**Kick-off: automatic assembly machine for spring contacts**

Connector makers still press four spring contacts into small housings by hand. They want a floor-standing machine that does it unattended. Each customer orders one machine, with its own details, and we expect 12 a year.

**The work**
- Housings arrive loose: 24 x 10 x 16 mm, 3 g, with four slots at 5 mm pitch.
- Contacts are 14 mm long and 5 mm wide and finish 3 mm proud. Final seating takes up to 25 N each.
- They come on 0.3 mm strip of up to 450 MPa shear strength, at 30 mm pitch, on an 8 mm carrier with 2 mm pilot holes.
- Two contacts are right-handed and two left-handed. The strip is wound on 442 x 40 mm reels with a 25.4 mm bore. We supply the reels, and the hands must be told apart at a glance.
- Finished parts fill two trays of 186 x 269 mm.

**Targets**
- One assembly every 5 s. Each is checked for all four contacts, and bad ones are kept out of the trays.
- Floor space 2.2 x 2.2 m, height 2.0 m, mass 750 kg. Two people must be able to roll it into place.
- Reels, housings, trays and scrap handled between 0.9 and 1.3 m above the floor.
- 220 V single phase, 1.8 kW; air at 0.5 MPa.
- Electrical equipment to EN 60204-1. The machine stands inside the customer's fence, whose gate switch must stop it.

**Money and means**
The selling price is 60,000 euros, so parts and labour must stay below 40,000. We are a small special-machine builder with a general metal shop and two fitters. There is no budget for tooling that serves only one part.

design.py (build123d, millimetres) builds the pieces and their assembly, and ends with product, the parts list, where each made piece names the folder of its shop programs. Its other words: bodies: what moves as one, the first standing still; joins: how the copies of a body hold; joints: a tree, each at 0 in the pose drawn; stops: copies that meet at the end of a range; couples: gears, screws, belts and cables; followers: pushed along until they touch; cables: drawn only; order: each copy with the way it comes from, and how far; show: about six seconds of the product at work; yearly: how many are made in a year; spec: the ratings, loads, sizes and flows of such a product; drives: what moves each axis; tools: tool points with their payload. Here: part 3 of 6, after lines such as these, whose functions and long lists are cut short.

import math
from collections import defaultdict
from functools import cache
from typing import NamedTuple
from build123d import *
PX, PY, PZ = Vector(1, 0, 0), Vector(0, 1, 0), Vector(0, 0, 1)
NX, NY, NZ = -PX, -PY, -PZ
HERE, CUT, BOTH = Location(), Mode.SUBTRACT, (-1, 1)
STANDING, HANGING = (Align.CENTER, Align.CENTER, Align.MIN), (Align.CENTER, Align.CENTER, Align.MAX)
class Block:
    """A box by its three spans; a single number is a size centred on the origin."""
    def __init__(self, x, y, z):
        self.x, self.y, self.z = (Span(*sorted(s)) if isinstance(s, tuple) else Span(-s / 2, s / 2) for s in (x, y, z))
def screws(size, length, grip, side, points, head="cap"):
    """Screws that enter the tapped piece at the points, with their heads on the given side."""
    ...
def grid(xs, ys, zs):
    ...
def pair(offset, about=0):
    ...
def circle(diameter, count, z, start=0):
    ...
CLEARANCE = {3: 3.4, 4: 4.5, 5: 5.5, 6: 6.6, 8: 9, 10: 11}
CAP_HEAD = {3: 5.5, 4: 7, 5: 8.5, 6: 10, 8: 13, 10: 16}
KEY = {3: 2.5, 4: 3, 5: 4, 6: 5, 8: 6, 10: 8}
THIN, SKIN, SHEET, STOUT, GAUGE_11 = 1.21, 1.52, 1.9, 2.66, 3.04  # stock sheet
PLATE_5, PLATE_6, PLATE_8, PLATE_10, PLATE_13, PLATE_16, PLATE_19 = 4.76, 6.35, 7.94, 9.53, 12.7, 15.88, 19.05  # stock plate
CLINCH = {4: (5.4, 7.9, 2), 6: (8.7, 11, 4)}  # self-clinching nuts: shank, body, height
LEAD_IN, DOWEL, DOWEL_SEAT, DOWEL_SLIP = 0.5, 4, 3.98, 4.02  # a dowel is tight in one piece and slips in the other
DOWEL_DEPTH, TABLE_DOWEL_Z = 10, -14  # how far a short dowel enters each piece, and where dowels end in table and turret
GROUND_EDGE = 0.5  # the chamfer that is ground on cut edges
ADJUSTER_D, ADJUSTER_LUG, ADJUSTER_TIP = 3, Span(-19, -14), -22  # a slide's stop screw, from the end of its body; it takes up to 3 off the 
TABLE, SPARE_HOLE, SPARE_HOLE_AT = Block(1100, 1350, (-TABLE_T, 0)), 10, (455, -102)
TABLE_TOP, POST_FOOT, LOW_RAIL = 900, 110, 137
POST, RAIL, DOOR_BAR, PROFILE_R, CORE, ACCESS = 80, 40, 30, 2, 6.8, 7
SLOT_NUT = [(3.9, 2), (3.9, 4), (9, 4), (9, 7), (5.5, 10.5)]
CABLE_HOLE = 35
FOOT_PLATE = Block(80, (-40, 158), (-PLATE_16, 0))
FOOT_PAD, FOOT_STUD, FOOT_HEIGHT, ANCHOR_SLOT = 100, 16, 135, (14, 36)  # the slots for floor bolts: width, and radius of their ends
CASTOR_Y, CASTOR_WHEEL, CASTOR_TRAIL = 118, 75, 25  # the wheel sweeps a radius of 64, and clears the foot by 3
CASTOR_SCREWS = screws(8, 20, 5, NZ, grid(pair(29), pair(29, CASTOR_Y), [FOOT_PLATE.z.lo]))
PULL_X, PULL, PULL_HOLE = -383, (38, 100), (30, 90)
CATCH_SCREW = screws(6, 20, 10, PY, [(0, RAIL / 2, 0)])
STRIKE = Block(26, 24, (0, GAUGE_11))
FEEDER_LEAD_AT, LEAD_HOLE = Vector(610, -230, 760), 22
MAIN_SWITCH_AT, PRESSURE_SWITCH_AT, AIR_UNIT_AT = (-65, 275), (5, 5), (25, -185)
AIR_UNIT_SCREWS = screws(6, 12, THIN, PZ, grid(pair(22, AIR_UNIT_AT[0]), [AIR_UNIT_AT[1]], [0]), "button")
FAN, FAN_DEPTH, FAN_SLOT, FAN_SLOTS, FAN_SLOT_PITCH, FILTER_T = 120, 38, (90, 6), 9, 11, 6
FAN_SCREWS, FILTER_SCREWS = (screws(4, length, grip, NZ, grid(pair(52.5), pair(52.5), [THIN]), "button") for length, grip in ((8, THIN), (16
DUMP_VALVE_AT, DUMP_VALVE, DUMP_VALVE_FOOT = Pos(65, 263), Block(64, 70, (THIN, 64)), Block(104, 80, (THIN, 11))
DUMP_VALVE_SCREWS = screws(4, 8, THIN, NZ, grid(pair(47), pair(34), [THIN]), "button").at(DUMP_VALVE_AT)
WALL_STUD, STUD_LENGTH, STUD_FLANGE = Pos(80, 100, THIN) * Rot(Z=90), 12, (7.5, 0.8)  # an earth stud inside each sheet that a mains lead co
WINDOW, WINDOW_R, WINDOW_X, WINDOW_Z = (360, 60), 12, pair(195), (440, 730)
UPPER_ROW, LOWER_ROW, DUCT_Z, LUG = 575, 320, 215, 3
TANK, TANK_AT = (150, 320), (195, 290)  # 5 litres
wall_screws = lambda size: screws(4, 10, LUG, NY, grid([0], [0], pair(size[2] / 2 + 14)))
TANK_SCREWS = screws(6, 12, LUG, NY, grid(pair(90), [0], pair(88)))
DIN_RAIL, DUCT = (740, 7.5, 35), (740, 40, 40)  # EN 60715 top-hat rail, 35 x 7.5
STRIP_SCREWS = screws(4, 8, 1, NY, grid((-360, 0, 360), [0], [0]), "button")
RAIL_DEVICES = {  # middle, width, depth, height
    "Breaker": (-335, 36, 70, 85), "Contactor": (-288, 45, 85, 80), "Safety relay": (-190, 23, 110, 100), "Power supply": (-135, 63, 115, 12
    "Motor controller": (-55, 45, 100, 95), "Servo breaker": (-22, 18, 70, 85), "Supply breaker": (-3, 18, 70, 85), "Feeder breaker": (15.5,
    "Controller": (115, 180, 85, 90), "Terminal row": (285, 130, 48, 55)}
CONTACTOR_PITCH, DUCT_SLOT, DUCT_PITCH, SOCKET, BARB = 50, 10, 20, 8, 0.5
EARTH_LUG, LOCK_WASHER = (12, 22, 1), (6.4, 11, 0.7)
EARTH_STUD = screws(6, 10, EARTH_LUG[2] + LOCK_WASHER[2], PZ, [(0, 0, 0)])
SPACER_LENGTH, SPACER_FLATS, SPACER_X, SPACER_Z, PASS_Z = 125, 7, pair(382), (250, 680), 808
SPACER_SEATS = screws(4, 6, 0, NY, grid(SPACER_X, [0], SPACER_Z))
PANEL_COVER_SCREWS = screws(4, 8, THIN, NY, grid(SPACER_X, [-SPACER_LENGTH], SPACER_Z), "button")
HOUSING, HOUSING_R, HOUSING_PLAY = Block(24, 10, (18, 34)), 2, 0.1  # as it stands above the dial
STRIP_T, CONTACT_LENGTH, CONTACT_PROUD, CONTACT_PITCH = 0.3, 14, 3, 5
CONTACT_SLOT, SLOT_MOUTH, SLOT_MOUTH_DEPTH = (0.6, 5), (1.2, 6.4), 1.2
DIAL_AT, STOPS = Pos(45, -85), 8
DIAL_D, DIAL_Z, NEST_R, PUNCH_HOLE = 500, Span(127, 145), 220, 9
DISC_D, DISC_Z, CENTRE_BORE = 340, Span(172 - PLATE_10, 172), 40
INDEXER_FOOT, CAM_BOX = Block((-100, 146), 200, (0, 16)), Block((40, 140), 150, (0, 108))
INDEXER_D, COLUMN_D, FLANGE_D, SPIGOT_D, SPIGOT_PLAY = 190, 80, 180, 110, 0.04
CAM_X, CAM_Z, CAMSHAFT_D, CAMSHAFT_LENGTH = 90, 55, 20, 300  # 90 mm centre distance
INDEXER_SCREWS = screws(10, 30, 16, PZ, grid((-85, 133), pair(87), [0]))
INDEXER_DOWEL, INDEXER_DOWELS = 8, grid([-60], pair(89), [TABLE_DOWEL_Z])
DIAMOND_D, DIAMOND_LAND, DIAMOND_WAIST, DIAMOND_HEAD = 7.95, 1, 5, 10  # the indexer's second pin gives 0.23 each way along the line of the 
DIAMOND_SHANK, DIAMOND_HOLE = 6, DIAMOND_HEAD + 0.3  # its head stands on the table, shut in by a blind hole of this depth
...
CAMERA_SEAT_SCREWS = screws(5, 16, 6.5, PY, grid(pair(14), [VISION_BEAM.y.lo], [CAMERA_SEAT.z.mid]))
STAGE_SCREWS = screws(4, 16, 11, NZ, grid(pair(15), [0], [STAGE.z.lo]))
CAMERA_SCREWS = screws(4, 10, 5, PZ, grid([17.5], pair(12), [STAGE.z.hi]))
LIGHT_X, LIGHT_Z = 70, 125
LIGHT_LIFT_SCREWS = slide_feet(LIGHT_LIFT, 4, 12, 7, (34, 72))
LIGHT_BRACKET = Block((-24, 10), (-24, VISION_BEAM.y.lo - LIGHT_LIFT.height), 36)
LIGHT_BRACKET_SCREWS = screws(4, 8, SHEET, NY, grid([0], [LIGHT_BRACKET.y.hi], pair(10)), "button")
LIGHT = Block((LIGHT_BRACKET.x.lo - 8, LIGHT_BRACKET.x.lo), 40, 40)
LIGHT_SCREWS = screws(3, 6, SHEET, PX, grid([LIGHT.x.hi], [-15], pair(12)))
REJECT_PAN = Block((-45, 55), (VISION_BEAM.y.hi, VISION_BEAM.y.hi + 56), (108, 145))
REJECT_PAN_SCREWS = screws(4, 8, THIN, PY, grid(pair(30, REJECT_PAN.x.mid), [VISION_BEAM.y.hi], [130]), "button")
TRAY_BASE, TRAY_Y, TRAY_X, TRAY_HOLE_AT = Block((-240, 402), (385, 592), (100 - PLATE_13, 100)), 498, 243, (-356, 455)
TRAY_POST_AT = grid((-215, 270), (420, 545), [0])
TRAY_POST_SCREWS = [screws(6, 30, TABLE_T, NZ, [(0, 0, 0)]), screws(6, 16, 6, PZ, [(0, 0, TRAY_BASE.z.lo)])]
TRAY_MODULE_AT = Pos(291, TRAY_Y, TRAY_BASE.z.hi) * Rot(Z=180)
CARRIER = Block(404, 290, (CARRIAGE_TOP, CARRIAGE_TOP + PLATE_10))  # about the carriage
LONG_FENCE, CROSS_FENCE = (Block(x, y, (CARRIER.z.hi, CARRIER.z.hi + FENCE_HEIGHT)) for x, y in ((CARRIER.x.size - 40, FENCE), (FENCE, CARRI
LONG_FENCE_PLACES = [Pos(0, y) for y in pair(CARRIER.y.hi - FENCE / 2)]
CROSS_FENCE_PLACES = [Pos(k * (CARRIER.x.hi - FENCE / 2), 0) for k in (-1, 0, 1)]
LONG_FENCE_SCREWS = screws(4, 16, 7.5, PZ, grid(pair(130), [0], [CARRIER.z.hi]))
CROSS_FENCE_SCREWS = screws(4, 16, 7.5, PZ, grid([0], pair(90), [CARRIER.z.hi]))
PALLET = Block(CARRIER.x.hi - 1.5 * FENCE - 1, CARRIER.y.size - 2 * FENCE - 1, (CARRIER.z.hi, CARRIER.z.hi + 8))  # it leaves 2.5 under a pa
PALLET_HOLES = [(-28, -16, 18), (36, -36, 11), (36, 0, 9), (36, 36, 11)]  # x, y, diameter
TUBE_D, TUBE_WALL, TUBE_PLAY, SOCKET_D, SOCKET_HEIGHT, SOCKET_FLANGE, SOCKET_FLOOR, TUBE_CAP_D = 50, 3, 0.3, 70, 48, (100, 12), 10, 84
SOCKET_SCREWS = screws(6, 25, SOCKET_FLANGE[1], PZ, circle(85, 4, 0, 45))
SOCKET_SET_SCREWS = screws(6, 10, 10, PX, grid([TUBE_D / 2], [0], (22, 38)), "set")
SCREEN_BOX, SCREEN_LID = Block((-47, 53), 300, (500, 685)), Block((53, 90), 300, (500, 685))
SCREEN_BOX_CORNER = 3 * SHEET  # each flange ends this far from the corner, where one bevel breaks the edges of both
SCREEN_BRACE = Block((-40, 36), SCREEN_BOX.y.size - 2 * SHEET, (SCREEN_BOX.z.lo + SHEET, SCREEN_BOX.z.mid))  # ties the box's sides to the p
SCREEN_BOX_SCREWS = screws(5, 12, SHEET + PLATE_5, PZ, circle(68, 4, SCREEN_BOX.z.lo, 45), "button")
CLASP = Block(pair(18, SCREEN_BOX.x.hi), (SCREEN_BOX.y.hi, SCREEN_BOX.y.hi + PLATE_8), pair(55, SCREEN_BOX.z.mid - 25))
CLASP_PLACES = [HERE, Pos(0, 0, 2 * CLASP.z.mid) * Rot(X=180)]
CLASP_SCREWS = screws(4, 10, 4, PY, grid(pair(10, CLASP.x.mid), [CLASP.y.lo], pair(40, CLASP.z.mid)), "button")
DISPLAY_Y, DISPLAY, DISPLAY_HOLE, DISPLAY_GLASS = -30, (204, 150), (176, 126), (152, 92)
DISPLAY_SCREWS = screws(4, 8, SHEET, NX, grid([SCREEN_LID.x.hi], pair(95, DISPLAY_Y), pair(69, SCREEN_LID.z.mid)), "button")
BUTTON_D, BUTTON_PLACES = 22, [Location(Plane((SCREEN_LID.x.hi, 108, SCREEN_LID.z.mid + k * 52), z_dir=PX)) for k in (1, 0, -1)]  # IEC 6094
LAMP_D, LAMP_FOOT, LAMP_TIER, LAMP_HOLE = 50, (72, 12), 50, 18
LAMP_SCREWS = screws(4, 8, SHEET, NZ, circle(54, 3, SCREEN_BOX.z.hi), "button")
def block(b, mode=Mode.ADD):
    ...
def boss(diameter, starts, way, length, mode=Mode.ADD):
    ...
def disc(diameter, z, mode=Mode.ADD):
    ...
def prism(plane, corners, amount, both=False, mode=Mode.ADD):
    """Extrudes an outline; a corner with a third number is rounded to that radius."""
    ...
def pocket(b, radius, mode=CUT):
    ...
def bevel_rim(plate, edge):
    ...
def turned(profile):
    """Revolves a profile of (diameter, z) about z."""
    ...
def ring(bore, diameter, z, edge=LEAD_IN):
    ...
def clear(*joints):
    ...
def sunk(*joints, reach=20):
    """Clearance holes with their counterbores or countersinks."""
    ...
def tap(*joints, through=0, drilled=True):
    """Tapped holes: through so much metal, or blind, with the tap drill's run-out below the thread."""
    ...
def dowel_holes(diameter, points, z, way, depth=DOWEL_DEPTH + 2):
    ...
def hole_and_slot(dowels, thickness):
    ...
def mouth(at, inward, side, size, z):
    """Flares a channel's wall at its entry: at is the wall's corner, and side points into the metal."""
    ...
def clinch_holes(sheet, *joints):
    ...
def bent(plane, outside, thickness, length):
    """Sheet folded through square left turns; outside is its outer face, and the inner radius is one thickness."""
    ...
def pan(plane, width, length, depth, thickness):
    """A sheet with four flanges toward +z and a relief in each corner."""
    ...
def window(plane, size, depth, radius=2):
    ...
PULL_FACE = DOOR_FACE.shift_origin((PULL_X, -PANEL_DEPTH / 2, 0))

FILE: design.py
def make_reel_spindle():
    with BuildPart() as spindle:
        ring(0, JOURNAL, (HUB_Z.lo + SPINDLE_SHORT, SPINDLE_FLANGE_Z.hi))
        disc(INNER_LAND, (HUB_Z.hi, SPINDLE_FLANGE_Z.lo))
        disc(SPINDLE_FLANGE_D, SPINDLE_FLANGE_Z)
        ring(0, BEARING_BORE - 2 * SLIP_FIT, (SPINDLE_FLANGE_Z.lo, SPINDLE_TOP), 1)
        tap(SPINDLE_SCREW)
        tap(REEL_DISC_SCREWS, through=SPINDLE_FLANGE_Z.size)
    return spindle.part


def washer(bore, diameter, z):
    with BuildPart() as plate:
        disc(diameter, z)
        disc(bore, z, CUT)
    return plate.part


def make_end_washer():
    return washer(CLEARANCE[6], END_WASHER[0], (HUB_Z.lo - END_WASHER[1], HUB_Z.lo))


def make_drag_felt():
    return washer(*FELT[:2], (HUB_Z.hi, HUB_Z.hi + FELT[2]))


def make_reel_disc():
    with BuildPart() as plate:
        disc(REEL_D, (SPINDLE_FLANGE_Z.hi, REEL_Z.lo))
        disc(REEL_BORE, (SPINDLE_FLANGE_Z.hi, REEL_Z.lo), CUT)
        sunk(REEL_DISC_SCREWS)
    return plate.part


def make_reel_flange():
    return washer(REEL_BORE, REEL_D, (0, FLANGE_T))


def make_reel_ring():
    return washer(REEL_CORE_D - 4 + 0.3, REEL_D, (0, FLANGE_T))


def make_reel_core():
    return washer(REEL_BORE, REEL_CORE_D, pair(REEL_Z.size / 2 - FLANGE_T, REEL_Z.mid))


def make_stepped_core():
    with BuildPart() as core:
        lo, shoulder = pair(REEL_Z.size / 2 - FLANGE_T, REEL_Z.mid)
        turned([(REEL_BORE, lo), (REEL_CORE_D, lo), (REEL_CORE_D, shoulder), (REEL_CORE_D - 4, shoulder), (REEL_CORE_D - 4, REEL_Z.hi - 1), (REEL_CORE_D - 6, REEL_Z.hi), (REEL_BORE, REEL_Z.hi)])
    return core.part


# ================================================================ Made pieces: housing feed
GATE_POST_PLACES = [Pos(0, y) for y in GATE_POST_Y]
LINE_COVER_PLACES = [HERE, Pos(2 * LINE_COVER.x.mid, 2 * LINE_Y) * Rot(Z=180)]


def make_escapement_base():
    with BuildPart() as base:
        block(GATE_BASE)
        sunk(GATE_BASE_SCREWS, POST_FOOT_SCREW.at(*GATE_POST_PLACES))
        hole_and_slot(GATE_BASE_DOWELS, GATE_BASE.z.size)
    return base.part


def make_escapement_post():
    with BuildPart() as post:
        ring(0, SHAFT_20, (PLATE_16, GATE_PLATE.z.lo))
        tap(POST_FOOT_SCREW, GATE_POST_SCREW)
    return post.part


def make_escapement_plate():
    with BuildPart() as plate:
        block(GATE_PLATE)
        sunk(GATE_POST_SCREW.at(*GATE_POST_PLACES), GATE_SCREWS, FIXED_TRACK_SCREWS)
    return plate.part


def make_shuttle():
    with BuildPart() as shuttle:
        block(SHUTTLE)
        pocket(Block((HOUSING.x.lo - HOUSING_PLAY, HOUSING.x.size), pair(CHUTE_WIDTH / 2, TRACK_OFFSET), (PART_FLOOR, PART_SEAT_TOP)), HOUSING_R)
        sunk(SHUTTLE_SCREWS)
    return shuttle.part


def make_escapement_track():
    with BuildPart() as track:
        block(FIXED_TRACK)
        block(FIXED_TRACK_LEG)
        block(Block(FIXED_TRACK.x, pair(CHUTE_WIDTH / 2, TRACK_OFFSET), (GATE_FLOOR, PART_SEAT_TOP)), CUT)
        for s in BOTH:
            mouth((FIXED_TRACK.x.hi, TRACK_OFFSET + s * CHUTE_WIDTH / 2), NX, PY * s, TRACK_MOUTH, (GATE_FLOOR, PART_SEAT_TOP))
        tap(FIXED_TRACK_SCREWS)
    return track.part


def make_shelf():
    with BuildPart() as shelf:
        x, y, (root, _), (near, far) = SHELF.x, SHELF.y, SHELF_TONGUE.x, SHELF_TONGUE.y
        outline = [(x.lo, y.lo), (x.hi, y.lo), (x.hi, y.hi), (x.lo, y.hi), (x.lo, far), (root, far), (root, near), (x.lo, near)]
        prism(Plane.XY.offset(SHELF.z.lo), [(*p, 3) for p in outline], PLATE_13)
        boss(LEAD_HOLE, [(FEEDER_LEAD_AT.X, FEEDER_LEAD_AT.Y, SHELF.z.lo)], PZ, PLATE_13, CUT)
        boss(SHELF_HOLE, [(*p, SHELF.z.lo) for p in SHELF_HOLES_AT], PZ, PLATE_13, CUT)
        boss(JACK_D, JACK_AT, PZ, PLATE_13, CUT)  # M8
        clear(SHELF_SCREWS, BOWL_SCREWS.at(BOWL_AT))
    return shelf.part


def make_bowl_plate():
    with BuildPart() as plate:
        disc(BOWL_PLATE_D, BOWL_PLATE_Z)
        clear(BOWL_SCREWS)
    return plate.part


def make_shelf_hanger():
    return washer(CLEARANCE[8], HANGER_D, (0, TABLE.z.lo - SHELF.z.hi))


def make_feeder_riser():
    with BuildPart() as riser:
        pocket(RISER, 3, Mode.ADD)
        boss(JACK_HOLE, [(x, y, RISER.z.lo) for x, y, _ in JACK_AT], PZ, RISER.z.size, CUT)
        tap(VIBRATOR_SCREWS, through=RISER.z.size)
    return riser.part


def make_linear_track():
    with BuildPart() as track:
        block(LINE_TRACK)
        block(Block(LINE_TRACK.x, pair(CHUTE_WIDTH / 2, LINE_Y), (LINE_FLOOR, TRACK_TOP)), CUT)
        for s in BOTH:
            mouth((LINE_TRACK.x.hi, LINE_Y + s * CHUTE_WIDTH / 2), NX, PY * s, TRACK_MOUTH, (LINE_FLOOR, TRACK_TOP))
        sunk(LINE_TRACK_SCREWS)
        tap(LINE_COVER_SCREWS.at(*LINE_COVER_PLACES))
    return track.part


def make_track_cover(edge=GROUND_EDGE):
    with BuildPart() as cover:
        pocket(LINE_COVER, 1, Mode.ADD)
        bevel_rim(cover, edge)
        clear(LINE_COVER_SCREWS)
    return cover.part

# ================================================================ Made pieces: vision, tray table, screen post
def make_vision_beam():
    with BuildPart() as bar:
        block(VISION_BEAM)
        sunk(beam_screws(LOW_STAND_HEIGHT).at(*LOW_STAND_PLACES), CAMERA_SEAT_SCREWS.at(*(Pos(x, 0) for x in pair(CAMERA_X))), LIGHT_LIFT_SCREWS.at(*(Pos(x, 0) for x in pair(LIGHT_X))))
        tap(REJECT_PAN_SCREWS, through=VISION_BEAM.y.size)
    return bar.part


def make_camera_seat():
    with BuildPart() as seat:
        block(CAMERA_SEAT)
        sunk(STAGE_SCREWS)
        tap(CAMERA_SEAT_SCREWS)
    return seat.part


def make_light_bracket():
    with BuildPart() as bracket:
        x, y = LIGHT_BRACKET.x, LIGHT_BRACKET.y
        bent(Plane.XY, [(x.hi, y.hi), (x.lo, y.hi), (x.lo, y.lo)], SHEET, LIGHT_BRACKET.z.size)
        clear(LIGHT_BRACKET_SCREWS, LIGHT_SCREWS)
    return bracket.part


def make_reject_pan():
    with BuildPart() as tray:
        pan(Plane((REJECT_PAN.x.mid, REJECT_PAN.y.mid, REJECT_PAN.z.lo)), REJECT_PAN.x.size, REJECT_PAN.y.size, REJECT_PAN.z.size, THIN)
        boss(CLEARANCE[4], [p.position - PY * THIN for p in REJECT_PAN_SCREWS.places], PY, REJECT_PAN.y.size, CUT)  # the key passes through the far wall
    return tray.part


def make_tray_base():
    with BuildPart() as base:
        pocket(TRAY_BASE, 5, Mode.ADD)
        sunk(TRAY_POST_SCREWS[1].at(*map(Pos, TRAY_POST_AT)), module_screws(WIDE).at(TRAY_MODULE_AT))
    return base.part


def make_tray_post():
    with BuildPart() as post:
        ring(0, SHAFT_20, (0, TRAY_BASE.z.lo))
        tap(*TRAY_POST_SCREWS)
    return post.part


def make_tray_carrier():
    with BuildPart() as carrier:
        pocket(CARRIER, 5, Mode.ADD)
        sunk(carriage_screws(WIDE))
        tap(LONG_FENCE_SCREWS.at(*LONG_FENCE_PLACES), CROSS_FENCE_SCREWS.at(*CROSS_FENCE_PLACES), through=PLATE_10)
    return carrier.part


def fence(size, joint):
    with BuildPart() as bar:
        block(size)
        sunk(joint)
    return bar.part


def make_long_fence():
    return fence(LONG_FENCE, LONG_FENCE_SCREWS)


def make_cross_fence():
    return fence(CROSS_FENCE, CROSS_FENCE_SCREWS)


def make_tray_pallet():
    with BuildPart() as pallet:
        pocket(PALLET, 4, Mode.ADD)
        for x, y, diameter in PALLET_HOLES:
            boss(diameter, [(x, y, PALLET.z.lo)], PZ, PALLET.z.size, CUT)
    return pallet.part


def make_tube_socket():
    with BuildPart() as socket:
        (flange, step), bore = SOCKET_FLANGE, TUBE_D + TUBE_PLAY
        turned([(CABLE_HOLE, 0), (flange, 0), (flange, step - 1), (flange - 2, step), (SOCKET_D, step), (SOCKET_D, SOCKET_HEIGHT - 3), (SOCKET_D - 6, SOCKET_HEIGHT),
                (bore + 2, SOCKET_HEIGHT), (bore, SOCKET_HEIGHT - 1), (bore, SOCKET_FLOOR), (CABLE_HOLE, SOCKET_FLOOR)])
        clear(SOCKET_SCREWS)
        tap(SOCKET_SET_SCREWS, through=2)
    return socket.part


def make_screen_tube():
    return washer(TUBE_D - 2 * TUBE_WALL, TUBE_D, (SOCKET_FLOOR, SCREEN_BOX.z.lo - PLATE_6))


def make_tube_cap():
    with BuildPart() as cap:
        disc(TUBE_CAP_D, (SCREEN_BOX.z.lo - PLATE_6, SCREEN_BOX.z.lo))
        disc(CABLE_HOLE, (SCREEN_BOX.z.lo - PLATE_6, SCREEN_BOX.z.lo), CUT)
        tap(SCREEN_BOX_SCREWS, through=PLATE_6)
    return cap.part


def clasp_screws(side):
    """The clasps' screws that go into the box (-1) or into the lid (1)."""
    every = CLASP_SCREWS.at(*CLASP_PLACES)
    return every._replace(places=tuple(p for p in every.places if (p.position.X - CLASP.x.mid) * side > 0))


def bevel_corners(case, edge):
    for x, y, z in grid([case.x.lo], case.y, case.z) if edge else ():
        across, down = (math.copysign(SCREEN_BOX_CORNER + edge, side) for side in (y, z - case.z.mid))
        prism(Plane.YZ.offset(x), [(y, z), (y - across, z), (y, z - down)], case.x.size, mode=CUT)


def make_screen_box(edge=GROUND_EDGE):
    with BuildPart() as case:
        pan(Plane((SCREEN_BOX.x.lo, 0, SCREEN_BOX.z.mid), x_dir=PY, z_dir=PX), SCREEN_BOX.y.size, SCREEN_BOX.z.size, SCREEN_BOX.x.size, SHEET)
        bevel_corners(SCREEN_BOX, edge)
        boss(CABLE_HOLE, [(0, 0, SCREEN_BOX.z.lo)], PZ, SHEET, CUT)
        boss(LAMP_HOLE, [(0, 0, SCREEN_BOX.z.hi)], NZ, SHEET, CUT)
        clear(SCREEN_BOX_SCREWS, LAMP_SCREWS)
        clinch_holes(SHEET, clasp_screws(-1))
    return case.part


def make_screen_brace():
    with BuildPart() as brace:
        x, y, z = SCREEN_BRACE.x, SCREEN_BRACE.y, SCREEN_BRACE.z
        bent(Plane.YZ.offset(x.mid), [(y.lo, z.hi), (y.lo, z.lo), (y.hi, z.lo), (y.hi, z.hi)], PLATE_5, x.size)
        boss(CABLE_HOLE, [(0, 0, z.lo)], PZ, PLATE_5, CUT)
        clear(SCREEN_BOX_SCREWS)
    return brace.part


LID_FACE = Plane((SCREEN_LID.x.hi, 0, SCREEN_LID.z.mid), x_dir=PY, z_dir=NX)


def make_screen_lid(edge=GROUND_EDGE):
    with BuildPart() as lid:
        pan(LID_FACE, SCREEN_LID.y.size, SCREEN_LID.z.size, SCREEN_LID.x.size, SHEET)
        bevel_corners(SCREEN_LID, edge)
        window(LID_FACE.shift_origin(LID_FACE.origin + PY * DISPLAY_Y), DISPLAY_HOLE, SHEET)
        boss(BUTTON_D + 0.4, [p.position for p in BUTTON_PLACES], NX, SHEET, CUT)
        clear(DISPLAY_SCREWS)
        clinch_holes(SHEET, clasp_screws(1))
    return lid.part


def make_lid_clasp():
    with BuildPart() as clasp:
        block(CLASP)
        sunk(CLASP_SCREWS)
    return clasp.part


# ================================================================ Bought parts, to their catalogue sizes
def make_screw(head, size, length):
    with BuildPart() as screw:
        disc(size, (-length, 0))
        top = {"cap": size, "button": 0.55 * size, "flat": 0, "set": 0}[head]
        if head == "cap":
            disc(CAP_HEAD[size], (0, top))
        elif head == "button":
            crown = 1.9 * size if size < 6 else 1.75 * size
            turned([(0, 0), (crown, 0), (crown, 0.15 * top), (0.6 * crown, top), (0, top)])
        elif head == "flat":
            Cone(size / 2, 1.12 * size, 0.62 * size, align=HANGING)
        with BuildSketch(Plane.XY.offset(top)):
            RegularPolygon({"cap": KEY[size], "set": size / 2}.get(head, 0.625 * size) / 2, 6, major_radius=False)
        extrude(amount=-0.4 * size, mode=CUT)
    return screw.part


def hexagon(flats, z):
    with BuildSketch(Plane.XY.offset(z[0])) as outline:
        RegularPolygon(flats / 2, 6, major_radius=False)
    extrude(outline.sketch, z[1] - z[0])


def make_nut(size, flats, height):
    with BuildPart() as nut:
        hexagon(flats, (0, height))
        disc(size, (0, height), CUT)
    return nut.part


def make_dowel(length, diameter=DOWEL):
    with BuildPart() as pin:
        ring(0, diameter, (0, length), diameter / 10)
    return pin.part


def make_diamond_pin():
    """The shank stands on z = 0, and the head's two lands face along x."""
    with BuildPart() as pin:
        neck, top, edge = -TABLE_DOWEL_Z, DIAMOND_HEAD - TABLE_DOWEL_Z, INDEXER_DOWEL / 10
        turned([(0, 0), (DIAMOND_SHANK - 2 * edge, 0), (DIAMOND_SHANK, edge), (DIAMOND_SHANK, neck), (DIAMOND_D, neck), (DIAMOND_D, top - 2 * edge), (DIAMOND_D - 2 * edge, top), (0, top)])
        relief = [(0, DIAMOND_WAIST / 2), (math.sqrt(DIAMOND_D ** 2 - DIAMOND_LAND ** 2) / 2, DIAMOND_LAND / 2), (DIAMOND_D, DIAMOND_LAND / 2), (0, DIAMOND_D)]
        for sx, sy, z in grid(BOTH, BOTH, [neck]):
            prism(Plane.XY.offset(z), [(sx * x, sy * y) for x, y in relief], DIAMOND_HEAD, mode=CUT)
    return pin.part


def make_jack_stud():
    with BuildPart() as stud:
        disc(JACK_D, (-JACK_LENGTH, 0))
    return stud.part


def make_weld_stud():
    with BuildPart() as stud:
        disc(STUD_FLANGE[0], (0, STUD_FLANGE[1]))
        disc(EARTH_STUD.size, (0, STUD_LENGTH))
    return stud.part


def make_spacer():
    with BuildPart() as spacer:
        hexagon(SPACER_FLATS, (0, SPACER_LENGTH))
        disc(SPACER_SEATS.size, (-SPACER_SEATS.length, 0))
        disc(PANEL_COVER_SCREWS.size, (SPACER_LENGTH - 10, SPACER_LENGTH), CUT)
    return spacer.part


def make_rod_screw():
    with BuildPart() as screw:
        disc(ROD_SCREW.size, (-ROD_SCREW.length, 0))
        disc(ROD_SCREW_SHOULDER, (-ROD_SCREW.grip, 0))
        disc(ROD_SCREW_HEAD[0], (0, ROD_SCREW_HEAD[1]))
        with BuildSketch(Plane.XY.offset(ROD_SCREW_HEAD[1])):
            RegularPolygon(3, 6, major_radius=False)
        extrude(amount=-5, mode=CUT)
    return screw.part


def make_pilot():
    with BuildPart() as pilot:
        turned([(0, -PILOT_SHANK), (PILOT_D, -PILOT_SHANK), (PILOT_D, 1), (PILOT_D / 4, PILOT_REACH), (0, PILOT_REACH)])
    return pilot.part


def make_stripper():
    with BuildPart() as body:
        disc(STRIPPER_D, (STRIPPER_STROKE, STRIPPER_STROKE + STRIPPER_LENGTH))
        disc(STRIPPER_PIN + 0.06, (STRIPPER_STROKE, 2 * STRIPPER_STROKE), CUT)
        disc(STRIPPER_PIN + 1.06, (2 * STRIPPER_STROKE, 4 * STRIPPER_STROKE), CUT)
    return body.part


def make_stripper_pin():
    with BuildPart() as pin:
        turned([(0, 0), (STRIPPER_PIN / 3, 0), (STRIPPER_PIN, 0.6), (STRIPPER_PIN, 2 * STRIPPER_STROKE), (0, 2 * STRIPPER_STROKE)])
        disc(STRIPPER_PIN + 1, (2 * STRIPPER_STROKE, 3 * STRIPPER_STROKE))
    return pin.part


def make_slot_nut(size, half=SLOT_NUT):
    with BuildPart() as nut:
        prism(Plane.XZ, [*((w, -depth) for w, depth in half), *((-w, -depth) for w, depth in half[::-1])], 20, both=True)
        disc(size, (-half[-1][1], 0), CUT)
    return nut.part


def make_clinch_nut(size):
    with BuildPart() as nut:
        shank, body, height = CLINCH[size]
        turned([(size, -0.9), (shank, -0.9), (shank, 0), (body, 0), (body, height), (size, height)])
    return nut.part


def make_levelling_foot():
    with BuildPart() as foot:
        turned([(0, 0), (FOOT_PAD, 0), (FOOT_PAD, 10), (FOOT_PAD - 16, 18), (44, 24), (FOOT_STUD, 24), (FOOT_STUD, FOOT_HEIGHT), (0, FOOT_HEIGHT)])
        hexagon(24, (24, 38))
        width, radius = ANCHOR_SLOT
        for s in BOTH:
            pocket(Block(width, (s * (radius - width / 2), s * FOOT_PAD), (0, 24)), width / 2 - 0.5)
    return foot.part


def make_castor():
    with BuildPart() as castor:
        top = FOOT_PLATE.z.lo
        pocket(Block(76, pair(38, CASTOR_Y), (top - CASTOR_SCREWS.grip, top)), 6, Mode.ADD)
        with Locations((0, CASTOR_Y, top)):
            disc(50, (-8, 0))
            disc(12, (-13, 0))  # king pin
            disc(20, (-15, -12.05))
        clear(CASTOR_SCREWS)
    return castor.part


def make_castor_fork():  # the wheel is drawn as one with its fork
    with BuildPart() as fork:
        top, axle = FOOT_PLATE.z.lo, Vector(0, CASTOR_Y + CASTOR_TRAIL, 2 + CASTOR_WHEEL / 2 - POST_FOOT)
        with Locations((0, CASTOR_Y, top)):
            disc(50, (-16, -8))
            disc(12.1, (-16, -8), CUT)
            disc(21, (-16, -12), CUT)
        for x in pair(18.5):
            prism(Plane.YZ.offset(x), [(CASTOR_Y - 18, top - 14), (axle.Y - 10, axle.Z - 10), (axle.Y + 10, axle.Z - 10), (CASTOR_Y + 18, top - 14)], 3, both=True)
        boss(CASTOR_WHEEL, [axle - PX * 15], PX, 30)
        boss(10, [axle - PX * 20], PX, 40)
    return fork.part


def make_door_pull():
    with BuildPart() as pull:
        (width, height), rim = PULL_HOLE, 2
        with Locations(PULL_FACE):
            block(Block(*PULL, (-rim, 0)))
            block(Block(width - 1.4, height - 1.4, (0, 16)))
            block(Block(width + 1, 20, (THIN + 0.05, THIN + 2)))  # barbs
            block(Block(width - 5, height - 5, (-rim, 14)), CUT)
    return pull.part


def make_door_catch():
    with BuildPart() as catch:
        block(Block(56, (RAIL / 2, RAIL / 2 + CATCH_SCREW.grip), (-12, 50)))
        block(Block(56, (DOOR_BAR / 2 + STRIKE.z.size, RAIL / 2), (26, 50)))  # pole shoes
        clear(CATCH_SCREW)
    return catch.part


def slide_body(slide, *feet):
    """The fixed half of a slide table, with its two bores."""
    with BuildPart() as body:
        high = 0.6 * slide.height
        with Locations(slide.plane):
            block(Block((0, slide.length), slide.width, (0, high)))
            ends = grid([slide.length], pair(slide.width / 4 + 1), [high / 2])
            boss(slide.bore / 2 + 0.1, ends, NX, 4, CUT)
            boss(slide.bore, [Vector(p) - PX * 4 for p in ends], NX, slide.stroke + 4, CUT)
            if slide.adjuster:
                lug, side = tuple(slide.length + x for x in ADJUSTER_LUG), lambda *ys: tuple(slide.adjuster * (slide.width / 2 + y) for y in ys)
                block(Block(lug, side(0, 6), (high - 4, high - 0.5)))
                block(Block(lug, side(0.3, 6), (high - 4, slide.height)))
                line = (*side(3.2), (high + slide.height) / 2)
                boss(ADJUSTER_D, [(slide.length + ADJUSTER_TIP, *line)], PX, 5)
                boss(5.5, [(lug[1], *line)], PX, 2.4)  # lock nut
        tap(*feet, drilled=False)
    return body.part


def slide_table(slide, top):
    with BuildPart() as table:
        high = 0.6 * slide.height
        with Locations(slide.plane):
            block(Block((0, slide.length + SLIDE_END), slide.width, (high + 0.05, slide.height)))
            block(Block((slide.length, slide.length + SLIDE_END), slide.width, (1, slide.height)))
            ends = grid([slide.length], pair(slide.width / 4 + 1), [high / 2])
            boss(slide.bore / 2, ends, NX, slide.stroke + 8)
            boss(slide.bore - 0.1, [Vector(p) - PX * (slide.stroke + 4) for p in ends], NX, 4)
            if slide.adjuster:
                dog = slide.length + ADJUSTER_TIP - slide.stroke
                block(Block((dog - 4, dog), (0, slide.adjuster * (slide.width / 2 + 6)), (high + 0.05, slide.height)))
        tap(top, drilled=False)
    return table.part


def end_cover(ram):
    return min(ram.length // 5, (ram.length - ram.stroke) // 3, 12)


def ram_body(ram, feet):
    with BuildPart() as body:
        cover = end_cover(ram)
        with Locations(ram.plane):
            block(Block(ram.width, ram.depth, (0, ram.length)))
            disc(ram.bore, (ram.length - 2 * cover - ram.stroke, ram.length - cover), CUT)
            disc(ram.rod + 0.1, (ram.length - cover, ram.length), CUT)
        chamfer(body.edges().filter_by(Axis((0, 0, 0), ram.plane.z_dir)).filter_by(lambda e: abs(e.length - ram.length) < 0.01), ram.depth / 16)
        tap(feet, drilled=False)
    return body.part


def rod_socket(ram, size, length):
    return screws(size, length, 0, PZ, [(0, 0, ram.length + ram.reach)]).at(ram.plane)


def ram_rod(ram, socket):
    with BuildPart() as rod:
        cover = end_cover(ram)
        back = ram.length - 2 * cover - ram.stroke
        with Locations(ram.plane):
            disc(ram.bore - 0.1, (back, back + cover))
            disc(ram.rod, (back, ram.length + ram.reach))
        tap(socket, drilled=False)
    return rod.part


def module_rail(module):
    """U rail, end block, bearing block, motor bell, cover and sensor rail."""
    with BuildPart() as rail:
        length, width, bell = module.length, module.width, module.length - MODULE_BELL
        block(Block((0, length), width, (0, MODULE_HEIGHT)))
        run = (MODULE_END, bell - module.bearing)
        block(Block(run, width - 16, (MODULE_FLOOR, MODULE_WALL)), CUT)
        block(Block(run, width, (MODULE_WALL, MODULE_HEIGHT)), CUT)
        block(Block(run, width - 6, (MODULE_HEIGHT - 2, MODULE_HEIGHT)))
        block(Block((bell, length - 8), width, (8, MODULE_HEIGHT - 8)), CUT)
        block(Block((bell, length - 8), width - 22, (8, MODULE_HEIGHT)), CUT)
        block(Block((MODULE_END, bell - 10), (width / 2, width / 2 + 4), (4, 20)))
        for x in sensor_x(module):
            block(Block(pair(PHOTO_SENSOR / 2, x), (width / 2, width / 2 + 11), (6, 18)))
        block(Block((0, length), (width / 2 + 4, width / 2 + 7), (11, 18)), CUT)  # their slots
        boss(SERVO_SHAFT + 0.05, [(MODULE_END, 0, SCREW_Z)], PX, length, CUT)
        boss(FIXED_BEARING_D, [(bell, 0, SCREW_Z)], NX, FIXED_BEARING_X.size, CUT)
        boss(SUPPORT_D, [(MODULE_END, 0, SCREW_Z)], NX, SUPPORT_X.size, CUT)
        boss(SUPPORT_D - 3, [(SUPPORT_X.lo, 0, SCREW_Z)], NX, 1, CUT)  # clears the inner ring
        boss(SERVO_BOSS + 0.05, [(length, 0, SCREW_Z)], NX, 8, CUT)
        tap(module_screws(module), SERVO_SCREWS.at(Pos(length, 0)), drilled=False)
    return rail.part


def module_carriage(module):
    with BuildPart() as carriage:
        block(Block(CARRIAGE, module.width - 16.1, (MODULE_FLOOR + 1, MODULE_WALL + 1)))
        block(Block(CARRIAGE, module.width + 12, (MODULE_WALL + 0.5, CARRIAGE_TOP)))
        block(Block(CARRIAGE, module.width - 4, (MODULE_HEIGHT - 3, CARRIAGE_TOP)), CUT)
        block(Block(VANE, (module.width / 2 + 5, module.width / 2 + 6), (13, MODULE_WALL + 1)))
        boss(SCREW_D + 0.1, [(-CARRIAGE / 2, 0, SCREW_Z)], PX, CARRIAGE, CUT)
        tap(carriage_screws(module), drilled=False)
    return carriage.part


def module_screw(module):
    with BuildPart() as screw:
        boss(SERVO_SHAFT, [(SUPPORT_X.lo, 0, SCREW_Z)], PX, module.length + COUPLING_X.mid - 1 - SUPPORT_X.lo)
        boss(SCREW_D, [(MODULE_END + 0.05, 0, SCREW_Z)], PX, module.length - MODULE_BELL - module.bearing - MODULE_END - 0.1)
    return screw.part


def make_screw_bearing(outside, x):  # rings and balls are drawn as one
    with BuildPart() as bearing:
        for diameter, mode in ((outside, Mode.ADD), (SERVO_SHAFT + 0.03, CUT)):
            boss(diameter, [(x.lo, 0, SCREW_Z)], PX, x.size, mode)
    return bearing.part


def make_servo():
    with BuildPart() as motor:
        axis = [(0, 0, SCREW_Z)]
        block(Block((0, SERVO_LENGTH), SERVO, (0, SERVO)))
        chamfer(motor.edges().filter_by(Axis.X), 2)
        for x in (8, 72):
            block(Block((x, x + 1), SERVO, (0, SERVO)), CUT)  # seams of the end shield and the encoder cap
        boss(SERVO - 2, axis, PX, SERVO_LENGTH)
        boss(SERVO_BOSS, axis, NX, 2.5)
        for x in SERVO_SOCKETS:
            block(Block(pair(8, x), (SERVO / 2, SERVO / 2 + 9), pair(8, SCREW_Z)))  # power and encoder sockets
        boss(SERVO_SHAFT + 0.05, [(-3, 0, SCREW_Z)], PX, 90, CUT)
        boss(20.6, [(13.95, 0, SCREW_Z)], PX, 50.1, CUT)
        sunk(SERVO_SCREWS, reach=SERVO_LENGTH)
    return max(motor.solids(), key=lambda s: s.volume)


def make_servo_rotor():
    with BuildPart() as rotor:
        boss(SERVO_SHAFT, [(COUPLING_X.mid + 1, 0, SCREW_Z)], PX, 110)
        boss(20, [(14, 0, SCREW_Z)], PX, 50)
    return rotor.part


def make_coupling():
    with BuildPart() as coupling:
        for diameter, mode in ((COUPLING_D, Mode.ADD), (SERVO_SHAFT + 0.02, CUT)):
            boss(diameter, [(COUPLING_X.lo, 0, SCREW_Z)], PX, COUPLING_X.size, mode)
        tap(COUPLING_SCREWS, through=1)
    return coupling.part


def make_indexer():
    with BuildPart() as case:
        block(INDEXER_FOOT)
        disc(INDEXER_D, CAM_BOX.z)
        block(CAM_BOX)
        boss(64, [(CAM_X, -88, CAM_Z)], PY, 176)  # bearing caps
        disc(INDEXER_D - 44, (18, CAM_BOX.z.hi - 12), CUT)  # oil bath
        boss(66, [(CAM_X, -55, CAM_Z)], PY, 110, CUT)
        disc(100.1, (CAM_Z, CAM_BOX.z.hi), CUT)
        disc(COLUMN_D, (0, DISC_Z.lo))
        disc(CENTRE_BORE, (0, DISC_Z.lo), CUT)
        boss(CAMSHAFT_D + 0.05, [(CAM_X, -100, CAM_Z)], PY, 200, CUT)
        clear(INDEXER_SCREWS)
        for depth, at in zip((INDEXER_FOOT.z.size, DIAMOND_HOLE), INDEXER_DOWELS):
            dowel_holes(INDEXER_DOWEL + DOWEL_SLIP - DOWEL, [at], 0, PZ, depth)
        tap(DISC_SCREWS, drilled=False)
    return case.part


def make_indexer_turret():
    with BuildPart() as turret:
        disc(FLANGE_D, (CAM_BOX.z.hi + 0.05, DIAL_Z.lo))
        disc(SPIGOT_D, (DIAL_Z.lo, DIAL_Z.lo + 8))
        disc(100, (CAM_Z - 20, DIAL_Z.lo))
        disc(130, (CAM_BOX.z.hi - 18, CAM_BOX.z.hi - 12.05))  # inner ring of the four-point bearing
        for p in circle(96, STOPS, CAM_Z):
            boss(16, [p], Vector(p.X, p.Y).normalized(), 14)  # cam followers
        disc(COLUMN_D + 0.1, (0, DISC_Z.lo), CUT)
        boss(DOWEL_SEAT, [DIAL_DOWEL], PZ, DIAL_Z.lo - DIAL_DOWEL.Z, CUT)
        tap(DIAL_SCREWS, drilled=False)
    return turret.part


def make_camshaft():
    with BuildPart() as shaft:
        boss(CAMSHAFT_D, [(CAM_X, -CAMSHAFT_LENGTH / 2, CAM_Z)], PY, CAMSHAFT_LENGTH + 4)
        boss(54, [(CAM_X, -54.95, CAM_Z)], PY, 109.9)  # the globoidal cam, drawn without its rib
        for y in (-54.95, 30):
            boss(64, [(CAM_X, y, CAM_Z)], PY, 24.95)
    return shaft.part


def make_gearmotor():
    with BuildPart() as motor:
        face = [(CAM_X, MOTOR_FACE, MOTOR_Z)]
        block(Block(pair(GEARHEAD / 2, CAM_X), (MOTOR_FACE - 75, MOTOR_FACE), pair(GEARHEAD / 2, MOTOR_Z)))
        fillet(motor.edges().filter_by(Axis.Y), 6)
        boss(GEARHEAD - 2, face, NY, MOTOR_LENGTH)
        boss(BRAKE_D, face, NY, MOTOR_LENGTH + BRAKE_LENGTH)
        boss(MOTOR_BOSS - 4, face, PY, 5)
        boss(MOTOR_SHAFT + 0.05, [Vector(face[0]) + PY * 5], NY, 50, CUT)
        boss(50.2, [Vector(face[0]) - PY * 19.95], NY, 15.1, CUT)
        tap(GEARHEAD_SCREWS, drilled=False)
    return motor.part


def make_gearmotor_shaft():
    with BuildPart() as shaft:
        boss(MOTOR_SHAFT, [(CAM_X, MOTOR_FACE - 44, MOTOR_Z)], PY, 92)
        boss(50, [(CAM_X, MOTOR_FACE - 20, MOTOR_Z)], NY, 15)
    return shaft.part


def make_pulley(k):  # pulleys and belt are drawn without their teeth
    with BuildPart() as pulley:
        bore, z = ((CAMSHAFT_D, CAM_Z), (MOTOR_SHAFT, MOTOR_Z))[k]
        start = [(CAM_X, PULLEY_Y.lo, z)]
        boss(PULLEY_D, start, PY, PULLEY_Y.size)
        if k:  # the motor's pulley has the flanges that keep the belt on
            boss(PULLEY_D + 2 * BELT_T, grid([CAM_X], (PULLEY_Y.lo, PULLEY_Y.hi - 1.5), [z]), PY, 1.5)
        boss(bore + 20, start, PY, PULLEY_Y.size + 12)
        boss(bore + 0.02, start, PY, PULLEY_Y.size + 12, CUT)
        tap(PULLEY_SCREWS[k], through=1)
    return pulley.part


def make_belt():
    with BuildPart() as belt:
        with BuildSketch(Plane((CAM_X, PULLEY_Y.mid, (CAM_Z + MOTOR_Z) / 2), x_dir=PZ, z_dir=PY)):
            SlotCenterToCenter(CAM_Z - MOTOR_Z, PULLEY_D + 2 * BELT_T)
            SlotCenterToCenter(CAM_Z - MOTOR_Z, PULLEY_D, mode=CUT)
        extrude(amount=BELT_WIDTH / 2, both=True)
    return belt.part


def make_cam_sensor():
    with BuildPart() as sensor:
        block(CAM_SENSOR)
        block(Block(pair(18, CAM_X), (-153, -140), (0, CAM_SENSOR_SCREWS.grip)))
        block(Block(CAM_SENSOR.x, pair(2.5, CAM_SENSOR.y.mid), (14, CAM_SENSOR.z.hi)), CUT)
        clear(CAM_SENSOR_SCREWS)
    return sensor.part


def make_fitting(size, length, body, height):
    """A small part that screws in: fibre head, nozzle, vacuum ejector, cable gland."""
    with BuildPart() as fitting:
        disc(size, (-length, 0))
        hexagon(body, (0, height / 3))
        disc(0.9 * body, (0, height))
        disc(size / 2.2, (-length, height), CUT)
    return fitting.part


def make_check_valve():
    with BuildPart() as valve:
        away, up = CHECK_NECK
        disc(LIFT_PORT.size, (-LIFT_PORT.length, 0))
        hexagon(9, (0, 3))
        disc(10, (3, 13))
        disc(5, (13, 15))  # hand release
        boss(7, [(0, 0, away)], PX, up)
    return valve.part


def make_suction_cup():
    with BuildPart() as cup:
        height = PRESS_TOE.z.lo - CUP_TIP
        disc(CUP.size, (-CUP.length, 0))
        hexagon(9, (0, height - CUP_STEM))
        disc(CUP_D, (0, height))
        disc(2.2, (-CUP.length, height), CUT)
    return cup.part


def make_housing():
    with BuildPart() as housing:
        pocket(HOUSING, HOUSING_R, Mode.ADD)
        top = HOUSING.z.hi
        for x in (k * CONTACT_PITCH for k in (-1.5, -0.5, 0.5, 1.5)):
            block(Block(pair(CONTACT_SLOT[0] / 2, x), CONTACT_SLOT[1], (top + CONTACT_PROUD - CONTACT_LENGTH, top)), CUT)
            sections = []
            for size, z in ((CONTACT_SLOT, top - SLOT_MOUTH_DEPTH), (SLOT_MOUTH, top)):
                with BuildSketch(Plane((x, 0, z))) as section:
                    Rectangle(*size)
                sections.append(section.sketch)
            loft(sections, mode=CUT)
    return housing.part


def make_bearing_ring(outer):  # the balls and their cage are drawn as a rib of the inner ring
    with BuildPart() as race:
        seat, play, (lo, hi) = (BEARING_D, 0, pair(2, BEARING_WIDTH / 2)) if outer else (BEARING_BORE, 0.06, pair(1.97, BEARING_WIDTH / 2))
        land, groove = BEARING_D - 7 - play, BEARING_D - 4 - play
        turned([(seat, 0), (land, 0), (land, lo), (groove, lo), (groove, hi), (land, hi), (land, BEARING_WIDTH), (seat, BEARING_WIDTH)])
    return race.part


def make_collar():
    with BuildPart() as collar:
        ring(BEARING_BORE, COLLAR_D, (REEL_Z.hi, REEL_Z.hi + COLLAR_WIDTH))
        tap(COLLAR_SCREW, through=1)
    return collar.part


def make_bowl_drive():
    with BuildPart() as drive:
        floor = BOWL_PLATE_Z.hi + BOWL_GAP
        turned([(0, floor), (BOWL_DRIVE_D + 6, floor), (BOWL_DRIVE_D + 6, floor + 16), (BOWL_DRIVE_D - 10, floor + 16), (BOWL_DRIVE_D - 10, floor + 20),
                (BOWL_DRIVE_D, floor + 20), (BOWL_DRIVE_D, BOWL_Z.lo - 6), (120, BOWL_Z.lo - 6), (120, BOWL_Z.lo), (0, BOWL_Z.lo)])
        boss(MOUNT_D + 8, [p.position for p in MOUNT_STUDS.places], NZ, MOUNT_Z.size, CUT)
        tap(MOUNT_STUDS, drilled=False)
    return drive.part


def make_rubber_mount():
    with BuildPart() as mount:
        disc(MOUNT_D, MOUNT_Z)
        disc(MOUNT_STUDS.size, (MOUNT_Z.hi, MOUNT_Z.hi + MOUNT_STUD))
        disc(BOWL_SCREWS.size, (MOUNT_Z.lo, MOUNT_Z.lo + MOUNT_STUD), CUT)
    return mount.part

def make_bowl():
    with BuildPart() as bowl:
        (lo, hi), wall, inner = BOWL_Z, BOWL_D / 2 - 2, BOWL_TRACK_R - 7
        turned([(0, lo), (BOWL_D - 26, lo), (BOWL_D - 26, lo + 4), (BOWL_D, lo + 14), (BOWL_D, lo + 36), (BOWL_D + 5, lo + 36), (BOWL_D + 5, lo + 40), (BOWL_D, lo + 40), (BOWL_D, hi),
                (2 * wall, hi), (2 * wall, lo + 16), (BOWL_D - 60, lo + 16), (64, lo + 26), (64, lo + 29), (0, lo + 29)])
        rise = (BOWL_FLOOR - lo - 15) / BOWL_TURNS
        for turn in range(2 * BOWL_TURNS):  # the spiral track, by half turns
            start = Pos(0, 0, lo + 15 + turn * rise / 2) * Rot(Z=90 + 180 * turn)
            with BuildSketch(Plane(start) * Rot(X=90)) as ledge:
                Polygon((inner, -2), (wall + 1, -2), (wall + 1, 0), (inner, 0), align=None)
            sweep(ledge.sketch, start * Edge.make_helix(rise, rise / 2, BOWL_TRACK_R), is_frenet=True)
        width, (floor, rim) = RETURN_PAN
        with BuildSketch(Plane.XZ.rotated((0, 0, RETURN_PAN_ARC.lo))) as gutter:
            Polygon((wall + 1, floor), (wall + width, floor), (wall + width, rim), (wall + width - 2, rim), (wall + width - 2, floor + 2), (wall + 1, floor + 2), align=None)
        revolve(gutter.sketch, Axis.Z, RETURN_PAN_ARC.size)
        block(Block((-BOWL_OUTLET, -0.5), pair(CHUTE_WIDTH / 2 + 3, BOWL_TRACK_R), (BOWL_FLOOR - 4, hi)))
        block(Block((-BOWL_OUTLET, 1), pair(CHUTE_WIDTH / 2, BOWL_TRACK_R), (BOWL_FLOOR - 0.1, hi)), CUT)
    return bowl.part


def make_vibrator():
    with BuildPart() as vibrator:
        block(VIBRATOR_FOOT)
        block(Block((VIBRATOR.x.lo + 6, VIBRATOR.x.hi - 12), pair(20, LINE_Y), (VIBRATOR.z.lo, VIBRATOR.z.lo + 30)))
        prism(Plane.XZ.offset(-LINE_Y), [(VIBRATOR.x.lo + 6, 40), (VIBRATOR.x.hi - 14, 40), (VIBRATOR.x.hi, 128), (VIBRATOR.x.lo + 20, 128)], VIBRATOR.y.size, both=True)
        block(Block(VIBRATOR.x, pair(16, LINE_Y), (128, VIBRATOR.z.hi)))
        boss(11, [(x, VIBRATOR.y.lo - 3, z) for x, z in ((612, 100), (650, 104), (650, 82), (625, 62), (668, 62))], PY, VIBRATOR.y.size + 6)  # screws of the side plates
        clear(VIBRATOR_SCREWS)
        tap(LINE_TRACK_SCREWS, drilled=False)
    return vibrator.part


def make_stage():
    with BuildPart() as stage:
        block(STAGE)
        boss(11, [(0, 0, STAGE.z.mid)], PX, STAGE.x.hi + 22)  # micrometer
        tap(STAGE_SCREWS, CAMERA_SCREWS, drilled=False)
    return stage.part


def make_camera():
    with BuildPart() as camera:
        block(CAMERA)
        chamfer(camera.edges().filter_by(Axis.X), 2)
        block(Block((STAGE.x.lo, STAGE.x.hi), 32, (STAGE.z.hi, CAMERA.z.lo)))
        boss(25.4, [(CAMERA.x.lo, 0, CAMERA_Z)], PX, 6, CUT)  # CS mount, 1 inch x 32
        clear(CAMERA_SCREWS)
    return camera.part


def make_lens():
    with BuildPart() as lens:
        mount = Vector(CAMERA.x.lo, 0, CAMERA_Z)
        boss(25.4, [mount], PX, 4)
        boss(LENS_D, [mount], NX, LENS_LENGTH)
        boss(LENS_D + 6, [mount - PX * 6, mount - PX * 22], NX, 10)
        boss(LENS_D - 2, [mount - PX * LENS_LENGTH], PX, 4, CUT)
    return lens.part


def make_backlight():
    with BuildPart() as light:
        block(LIGHT)
        tap(LIGHT_SCREWS, drilled=False)
    return light.part


def wall_device(size, ribs=0, pitch=0):
    """A case with two lugs; ribs are the valves of a manifold."""
    with BuildPart() as device:
        width, depth, height = size
        block(Block(width, (-depth / (2 if ribs else 1), 0), height))
        block(Block(min(width, 30), (-LUG, 0), height + 42))
        for k in range(ribs):
            block(Block(pair(pitch / 2 - 0.5, (k - (ribs - 1) / 2) * pitch), (-depth, 0), height - 10))
        if not ribs:
            for y in pair(depth / 5, -0.6 * depth):
                block(Block(width / 2, pair(8, y), height + 2 * SOCKET))  # keyed sockets, above and below
        clear(wall_screws(size))
    return device.part


def rail_device(name):
    with BuildPart() as device:
        _, width, depth, height = RAIL_DEVICES[name]
        block(Block(width, (-0.7 * depth, -2), height))
        block(Block(width, (-depth, -2), height / 2))
        block(Block(width, (-DIN_RAIL[1], -DIN_RAIL[1] + 1.05), DIN_RAIL[2] + 0.1), CUT)
        block(Block(width, (-DIN_RAIL[1], 0), DIN_RAIL[2] - 2 * BARB), CUT)  # the clips snap behind the rail's lips
    return device.part


def make_earth_lug():
    with BuildPart() as lug:
        diameter, length, thickness = EARTH_LUG
        disc(diameter, (0, thickness))
        block(Block((0, length), 5, (0, thickness)))
        boss(5, [(length, 0, 2.5)], NX, 10)
        disc(LOCK_WASHER[0], (0, thickness), CUT)
    return lug.part


def make_grommet(hole, wall=0):
    """Its flange lies against z = 0. In a thin wall a lip snaps out behind; in a plate it is squeezed."""
    with BuildPart() as grommet:
        lip = [(hole, 0), (hole, wall), (hole + 2 * BARB, wall), (hole - 1, wall + 3)] if wall else [(hole + BARB, 0), (hole + BARB, 10), (hole - 1, 11)]
        turned([(hole - 4, -2), (hole + 7, -2), (hole + 7, 0), *lip, (hole - 4, lip[-1][1])])
    return grommet.part


def make_edge_trim():
    with BuildPart() as trim:
        for out, z, mode in ((3, (-1.5, 0), Mode.ADD), (0, (0, STOUT), Mode.ADD), (BARB, (STOUT, STOUT + 1.5), Mode.ADD), (-2, (-1.5, STOUT + 1.5), CUT)):
            pocket(Block(WINDOW[0] + 2 * out, WINDOW[1] + 2 * out, z), WINDOW_R + out, mode)
    return trim.part


def make_din_rail():
    with BuildPart() as rail:
        length, depth, height = DIN_RAIL
        block(Block(length, (-depth, 0), height - 8))
        block(Block(length, (-depth, -depth + 1), height))
        block(Block(length, (-depth, -1), height - 10), CUT)
        clear(STRIP_SCREWS)
    return rail.part


def make_wire_duct():
    with BuildPart() as duct:
        length, depth, height = DUCT
        block(Block(length, (-depth, 0), height))
        block(Block(length, (-depth, -1), height - 3), CUT)
        with Locations((0, -depth / 2 - 3, height / 2)), GridLocations(DUCT_PITCH, 0, length // DUCT_PITCH, 1):
            Box(DUCT_SLOT, depth, 4, mode=CUT)
        clear(STRIP_SCREWS)
    return duct.part


def make_air_tank():
    with BuildPart() as tank:
        diameter, length = TANK
        boss(diameter, [(-length / 2, -diameter / 2 - 10, 0)], PX, length)
        fillet(tank.edges().filter_by(GeomType.CIRCLE), 40)
        for x in pair(90):
            block(Block(pair(15, x), (-LUG, 0), 200))
            block(Block(pair(15, x), (-30, 0), 70))
        clear(TANK_SCREWS)
    return tank.part


def panel_unit(at, front, proud, hole, depth, joint):
    """A unit that goes through a panel from outside, and is screwed from within."""
    with BuildPart() as unit:
        with Locations(at):
            block(Block(*front, (-proud, 0)))
            block(Block(hole - 2, hole - 2, (0, depth)))
        tap(joint, drilled=False)
    return unit.part


def make_switch_knob():
    with BuildPart() as knob:
        with Locations(MAIN_SWITCH_AT):
            disc(48, (-22, -12))
            block(Block(12, 54, (-42, -14)))
    return knob.part


def make_air_unit():
    """Filter-regulator with gauge, branch block and lubricator."""
    with BuildPart() as unit:
        with Locations(AIR_UNIT_AT):
            block(Block(64, 30, (-16, 0)))
            block(Block(112, 42, (-66, -16)))
            for x, top in ((28, 78), (-28, 50)):
                boss(42, [(x, 0, -41)], NY, 125)
                boss(12, [(x, 0, -41)], NY, 145)
                boss(34, [(x, 0, -41)], PY, top)
            boss(42, [(28, 0, -66)], NZ, 24)
        tap(AIR_UNIT_SCREWS, drilled=False)
    return unit.part


def make_dump_valve():
    with BuildPart() as valve:
        with Locations(DUMP_VALVE_AT):
            block(DUMP_VALVE_FOOT)
            block(DUMP_VALVE)
            boss(24, [(0, -14, DUMP_VALVE.z.hi)], PZ, 40)  # silencer
        tap(DUMP_VALVE_SCREWS, drilled=False)
    return valve.part


def make_fan():
    with BuildPart() as fan:
        back = THIN + FAN_DEPTH
        block(Block(FAN, FAN, (THIN, back)))
        disc(FAN - 6, (THIN, back), CUT)
        disc(50, (THIN + 4, back))
        block(Block(FAN - 2, 8, (back - 4, back)))
        tap(FILTER_SCREWS, drilled=False)
    return fan.part


def make_fan_filter():  # the frame is drawn without its mat
    with BuildPart() as frame:
        pocket(Block(FAN, FAN, (-FILTER_T, 0)), 5, Mode.ADD)
        disc(FAN - 6, (-FILTER_T, 0), CUT)
        for bar in ((FAN - 2, 3), (3, FAN - 2)):
            block(Block(*bar, (-FILTER_T, 2 - FILTER_T)))
        clear(FILTER_SCREWS)
    return frame.part


def make_touchscreen():
    with BuildPart() as screen:
        with Locations(LID_FACE.shift_origin(LID_FACE.origin + PY * DISPLAY_Y)):
            block(Block(*DISPLAY, (-9, 0)))
            block(Block(DISPLAY_HOLE[0] - 2, DISPLAY_HOLE[1] - 2, (0, 30)))
            block(Block(*DISPLAY_GLASS, (-9, -6)), CUT)
        tap(DISPLAY_SCREWS, drilled=False)
    return screen.part


def make_screen_glass():
    with BuildPart() as glass:
        with Locations(LID_FACE.shift_origin(LID_FACE.origin + PY * DISPLAY_Y)):
            block(Block(*DISPLAY_GLASS, (-8, -6)))
    return glass.part


def make_button(cap, proud):
    with BuildPart() as button:
        turned([(0, -40), (BUTTON_D, -40), (BUTTON_D, 0), (29, 0), (29, 6), (20, 6), (20, proud - 8), (cap, proud - 8), (cap, proud - 3), (cap - 8, proud), (0, proud)])
    return button.part


def make_lamp_foot():
    with BuildPart() as foot:
        disc(LAMP_FOOT[0], (SCREEN_BOX.z.hi, SCREEN_BOX.z.hi + LAMP_FOOT[1]))
        tap(LAMP_SCREWS, drilled=False)
    return foot.part


def make_lamp_tier(k, height=LAMP_TIER):
    with BuildPart() as tier:
        floor = SCREEN_BOX.z.hi + LAMP_FOOT[1] + k * LAMP_TIER
        ring(0, LAMP_D, (floor, floor + height), 1)
    return tier.part


# ================================================================ Building the machine, unit by unit
# Set screws, and all screws on the feeders, cutters and moving heads, go in with medium thread locker; air fittings with sealant.
PLACES, BODIES, SCREW_KINDS = defaultdict(list), defaultdict(list, frame=[]), {}
ORDER, JOINS, JOINTS, STOPS_AT, COUPLES, FOLLOWERS, DRIVES, TOOLS, CABLES = ([] for _ in range(9))
SERVO_FORCE, SERVO_PEAK, SERVO_SPEED, AIR_PRESSURE = 180, 530, 500, 0.5  # 100 W at 3000 rpm on a 10 mm lead; MPa
numbers = lambda v: [round(c, 4) for c in v]
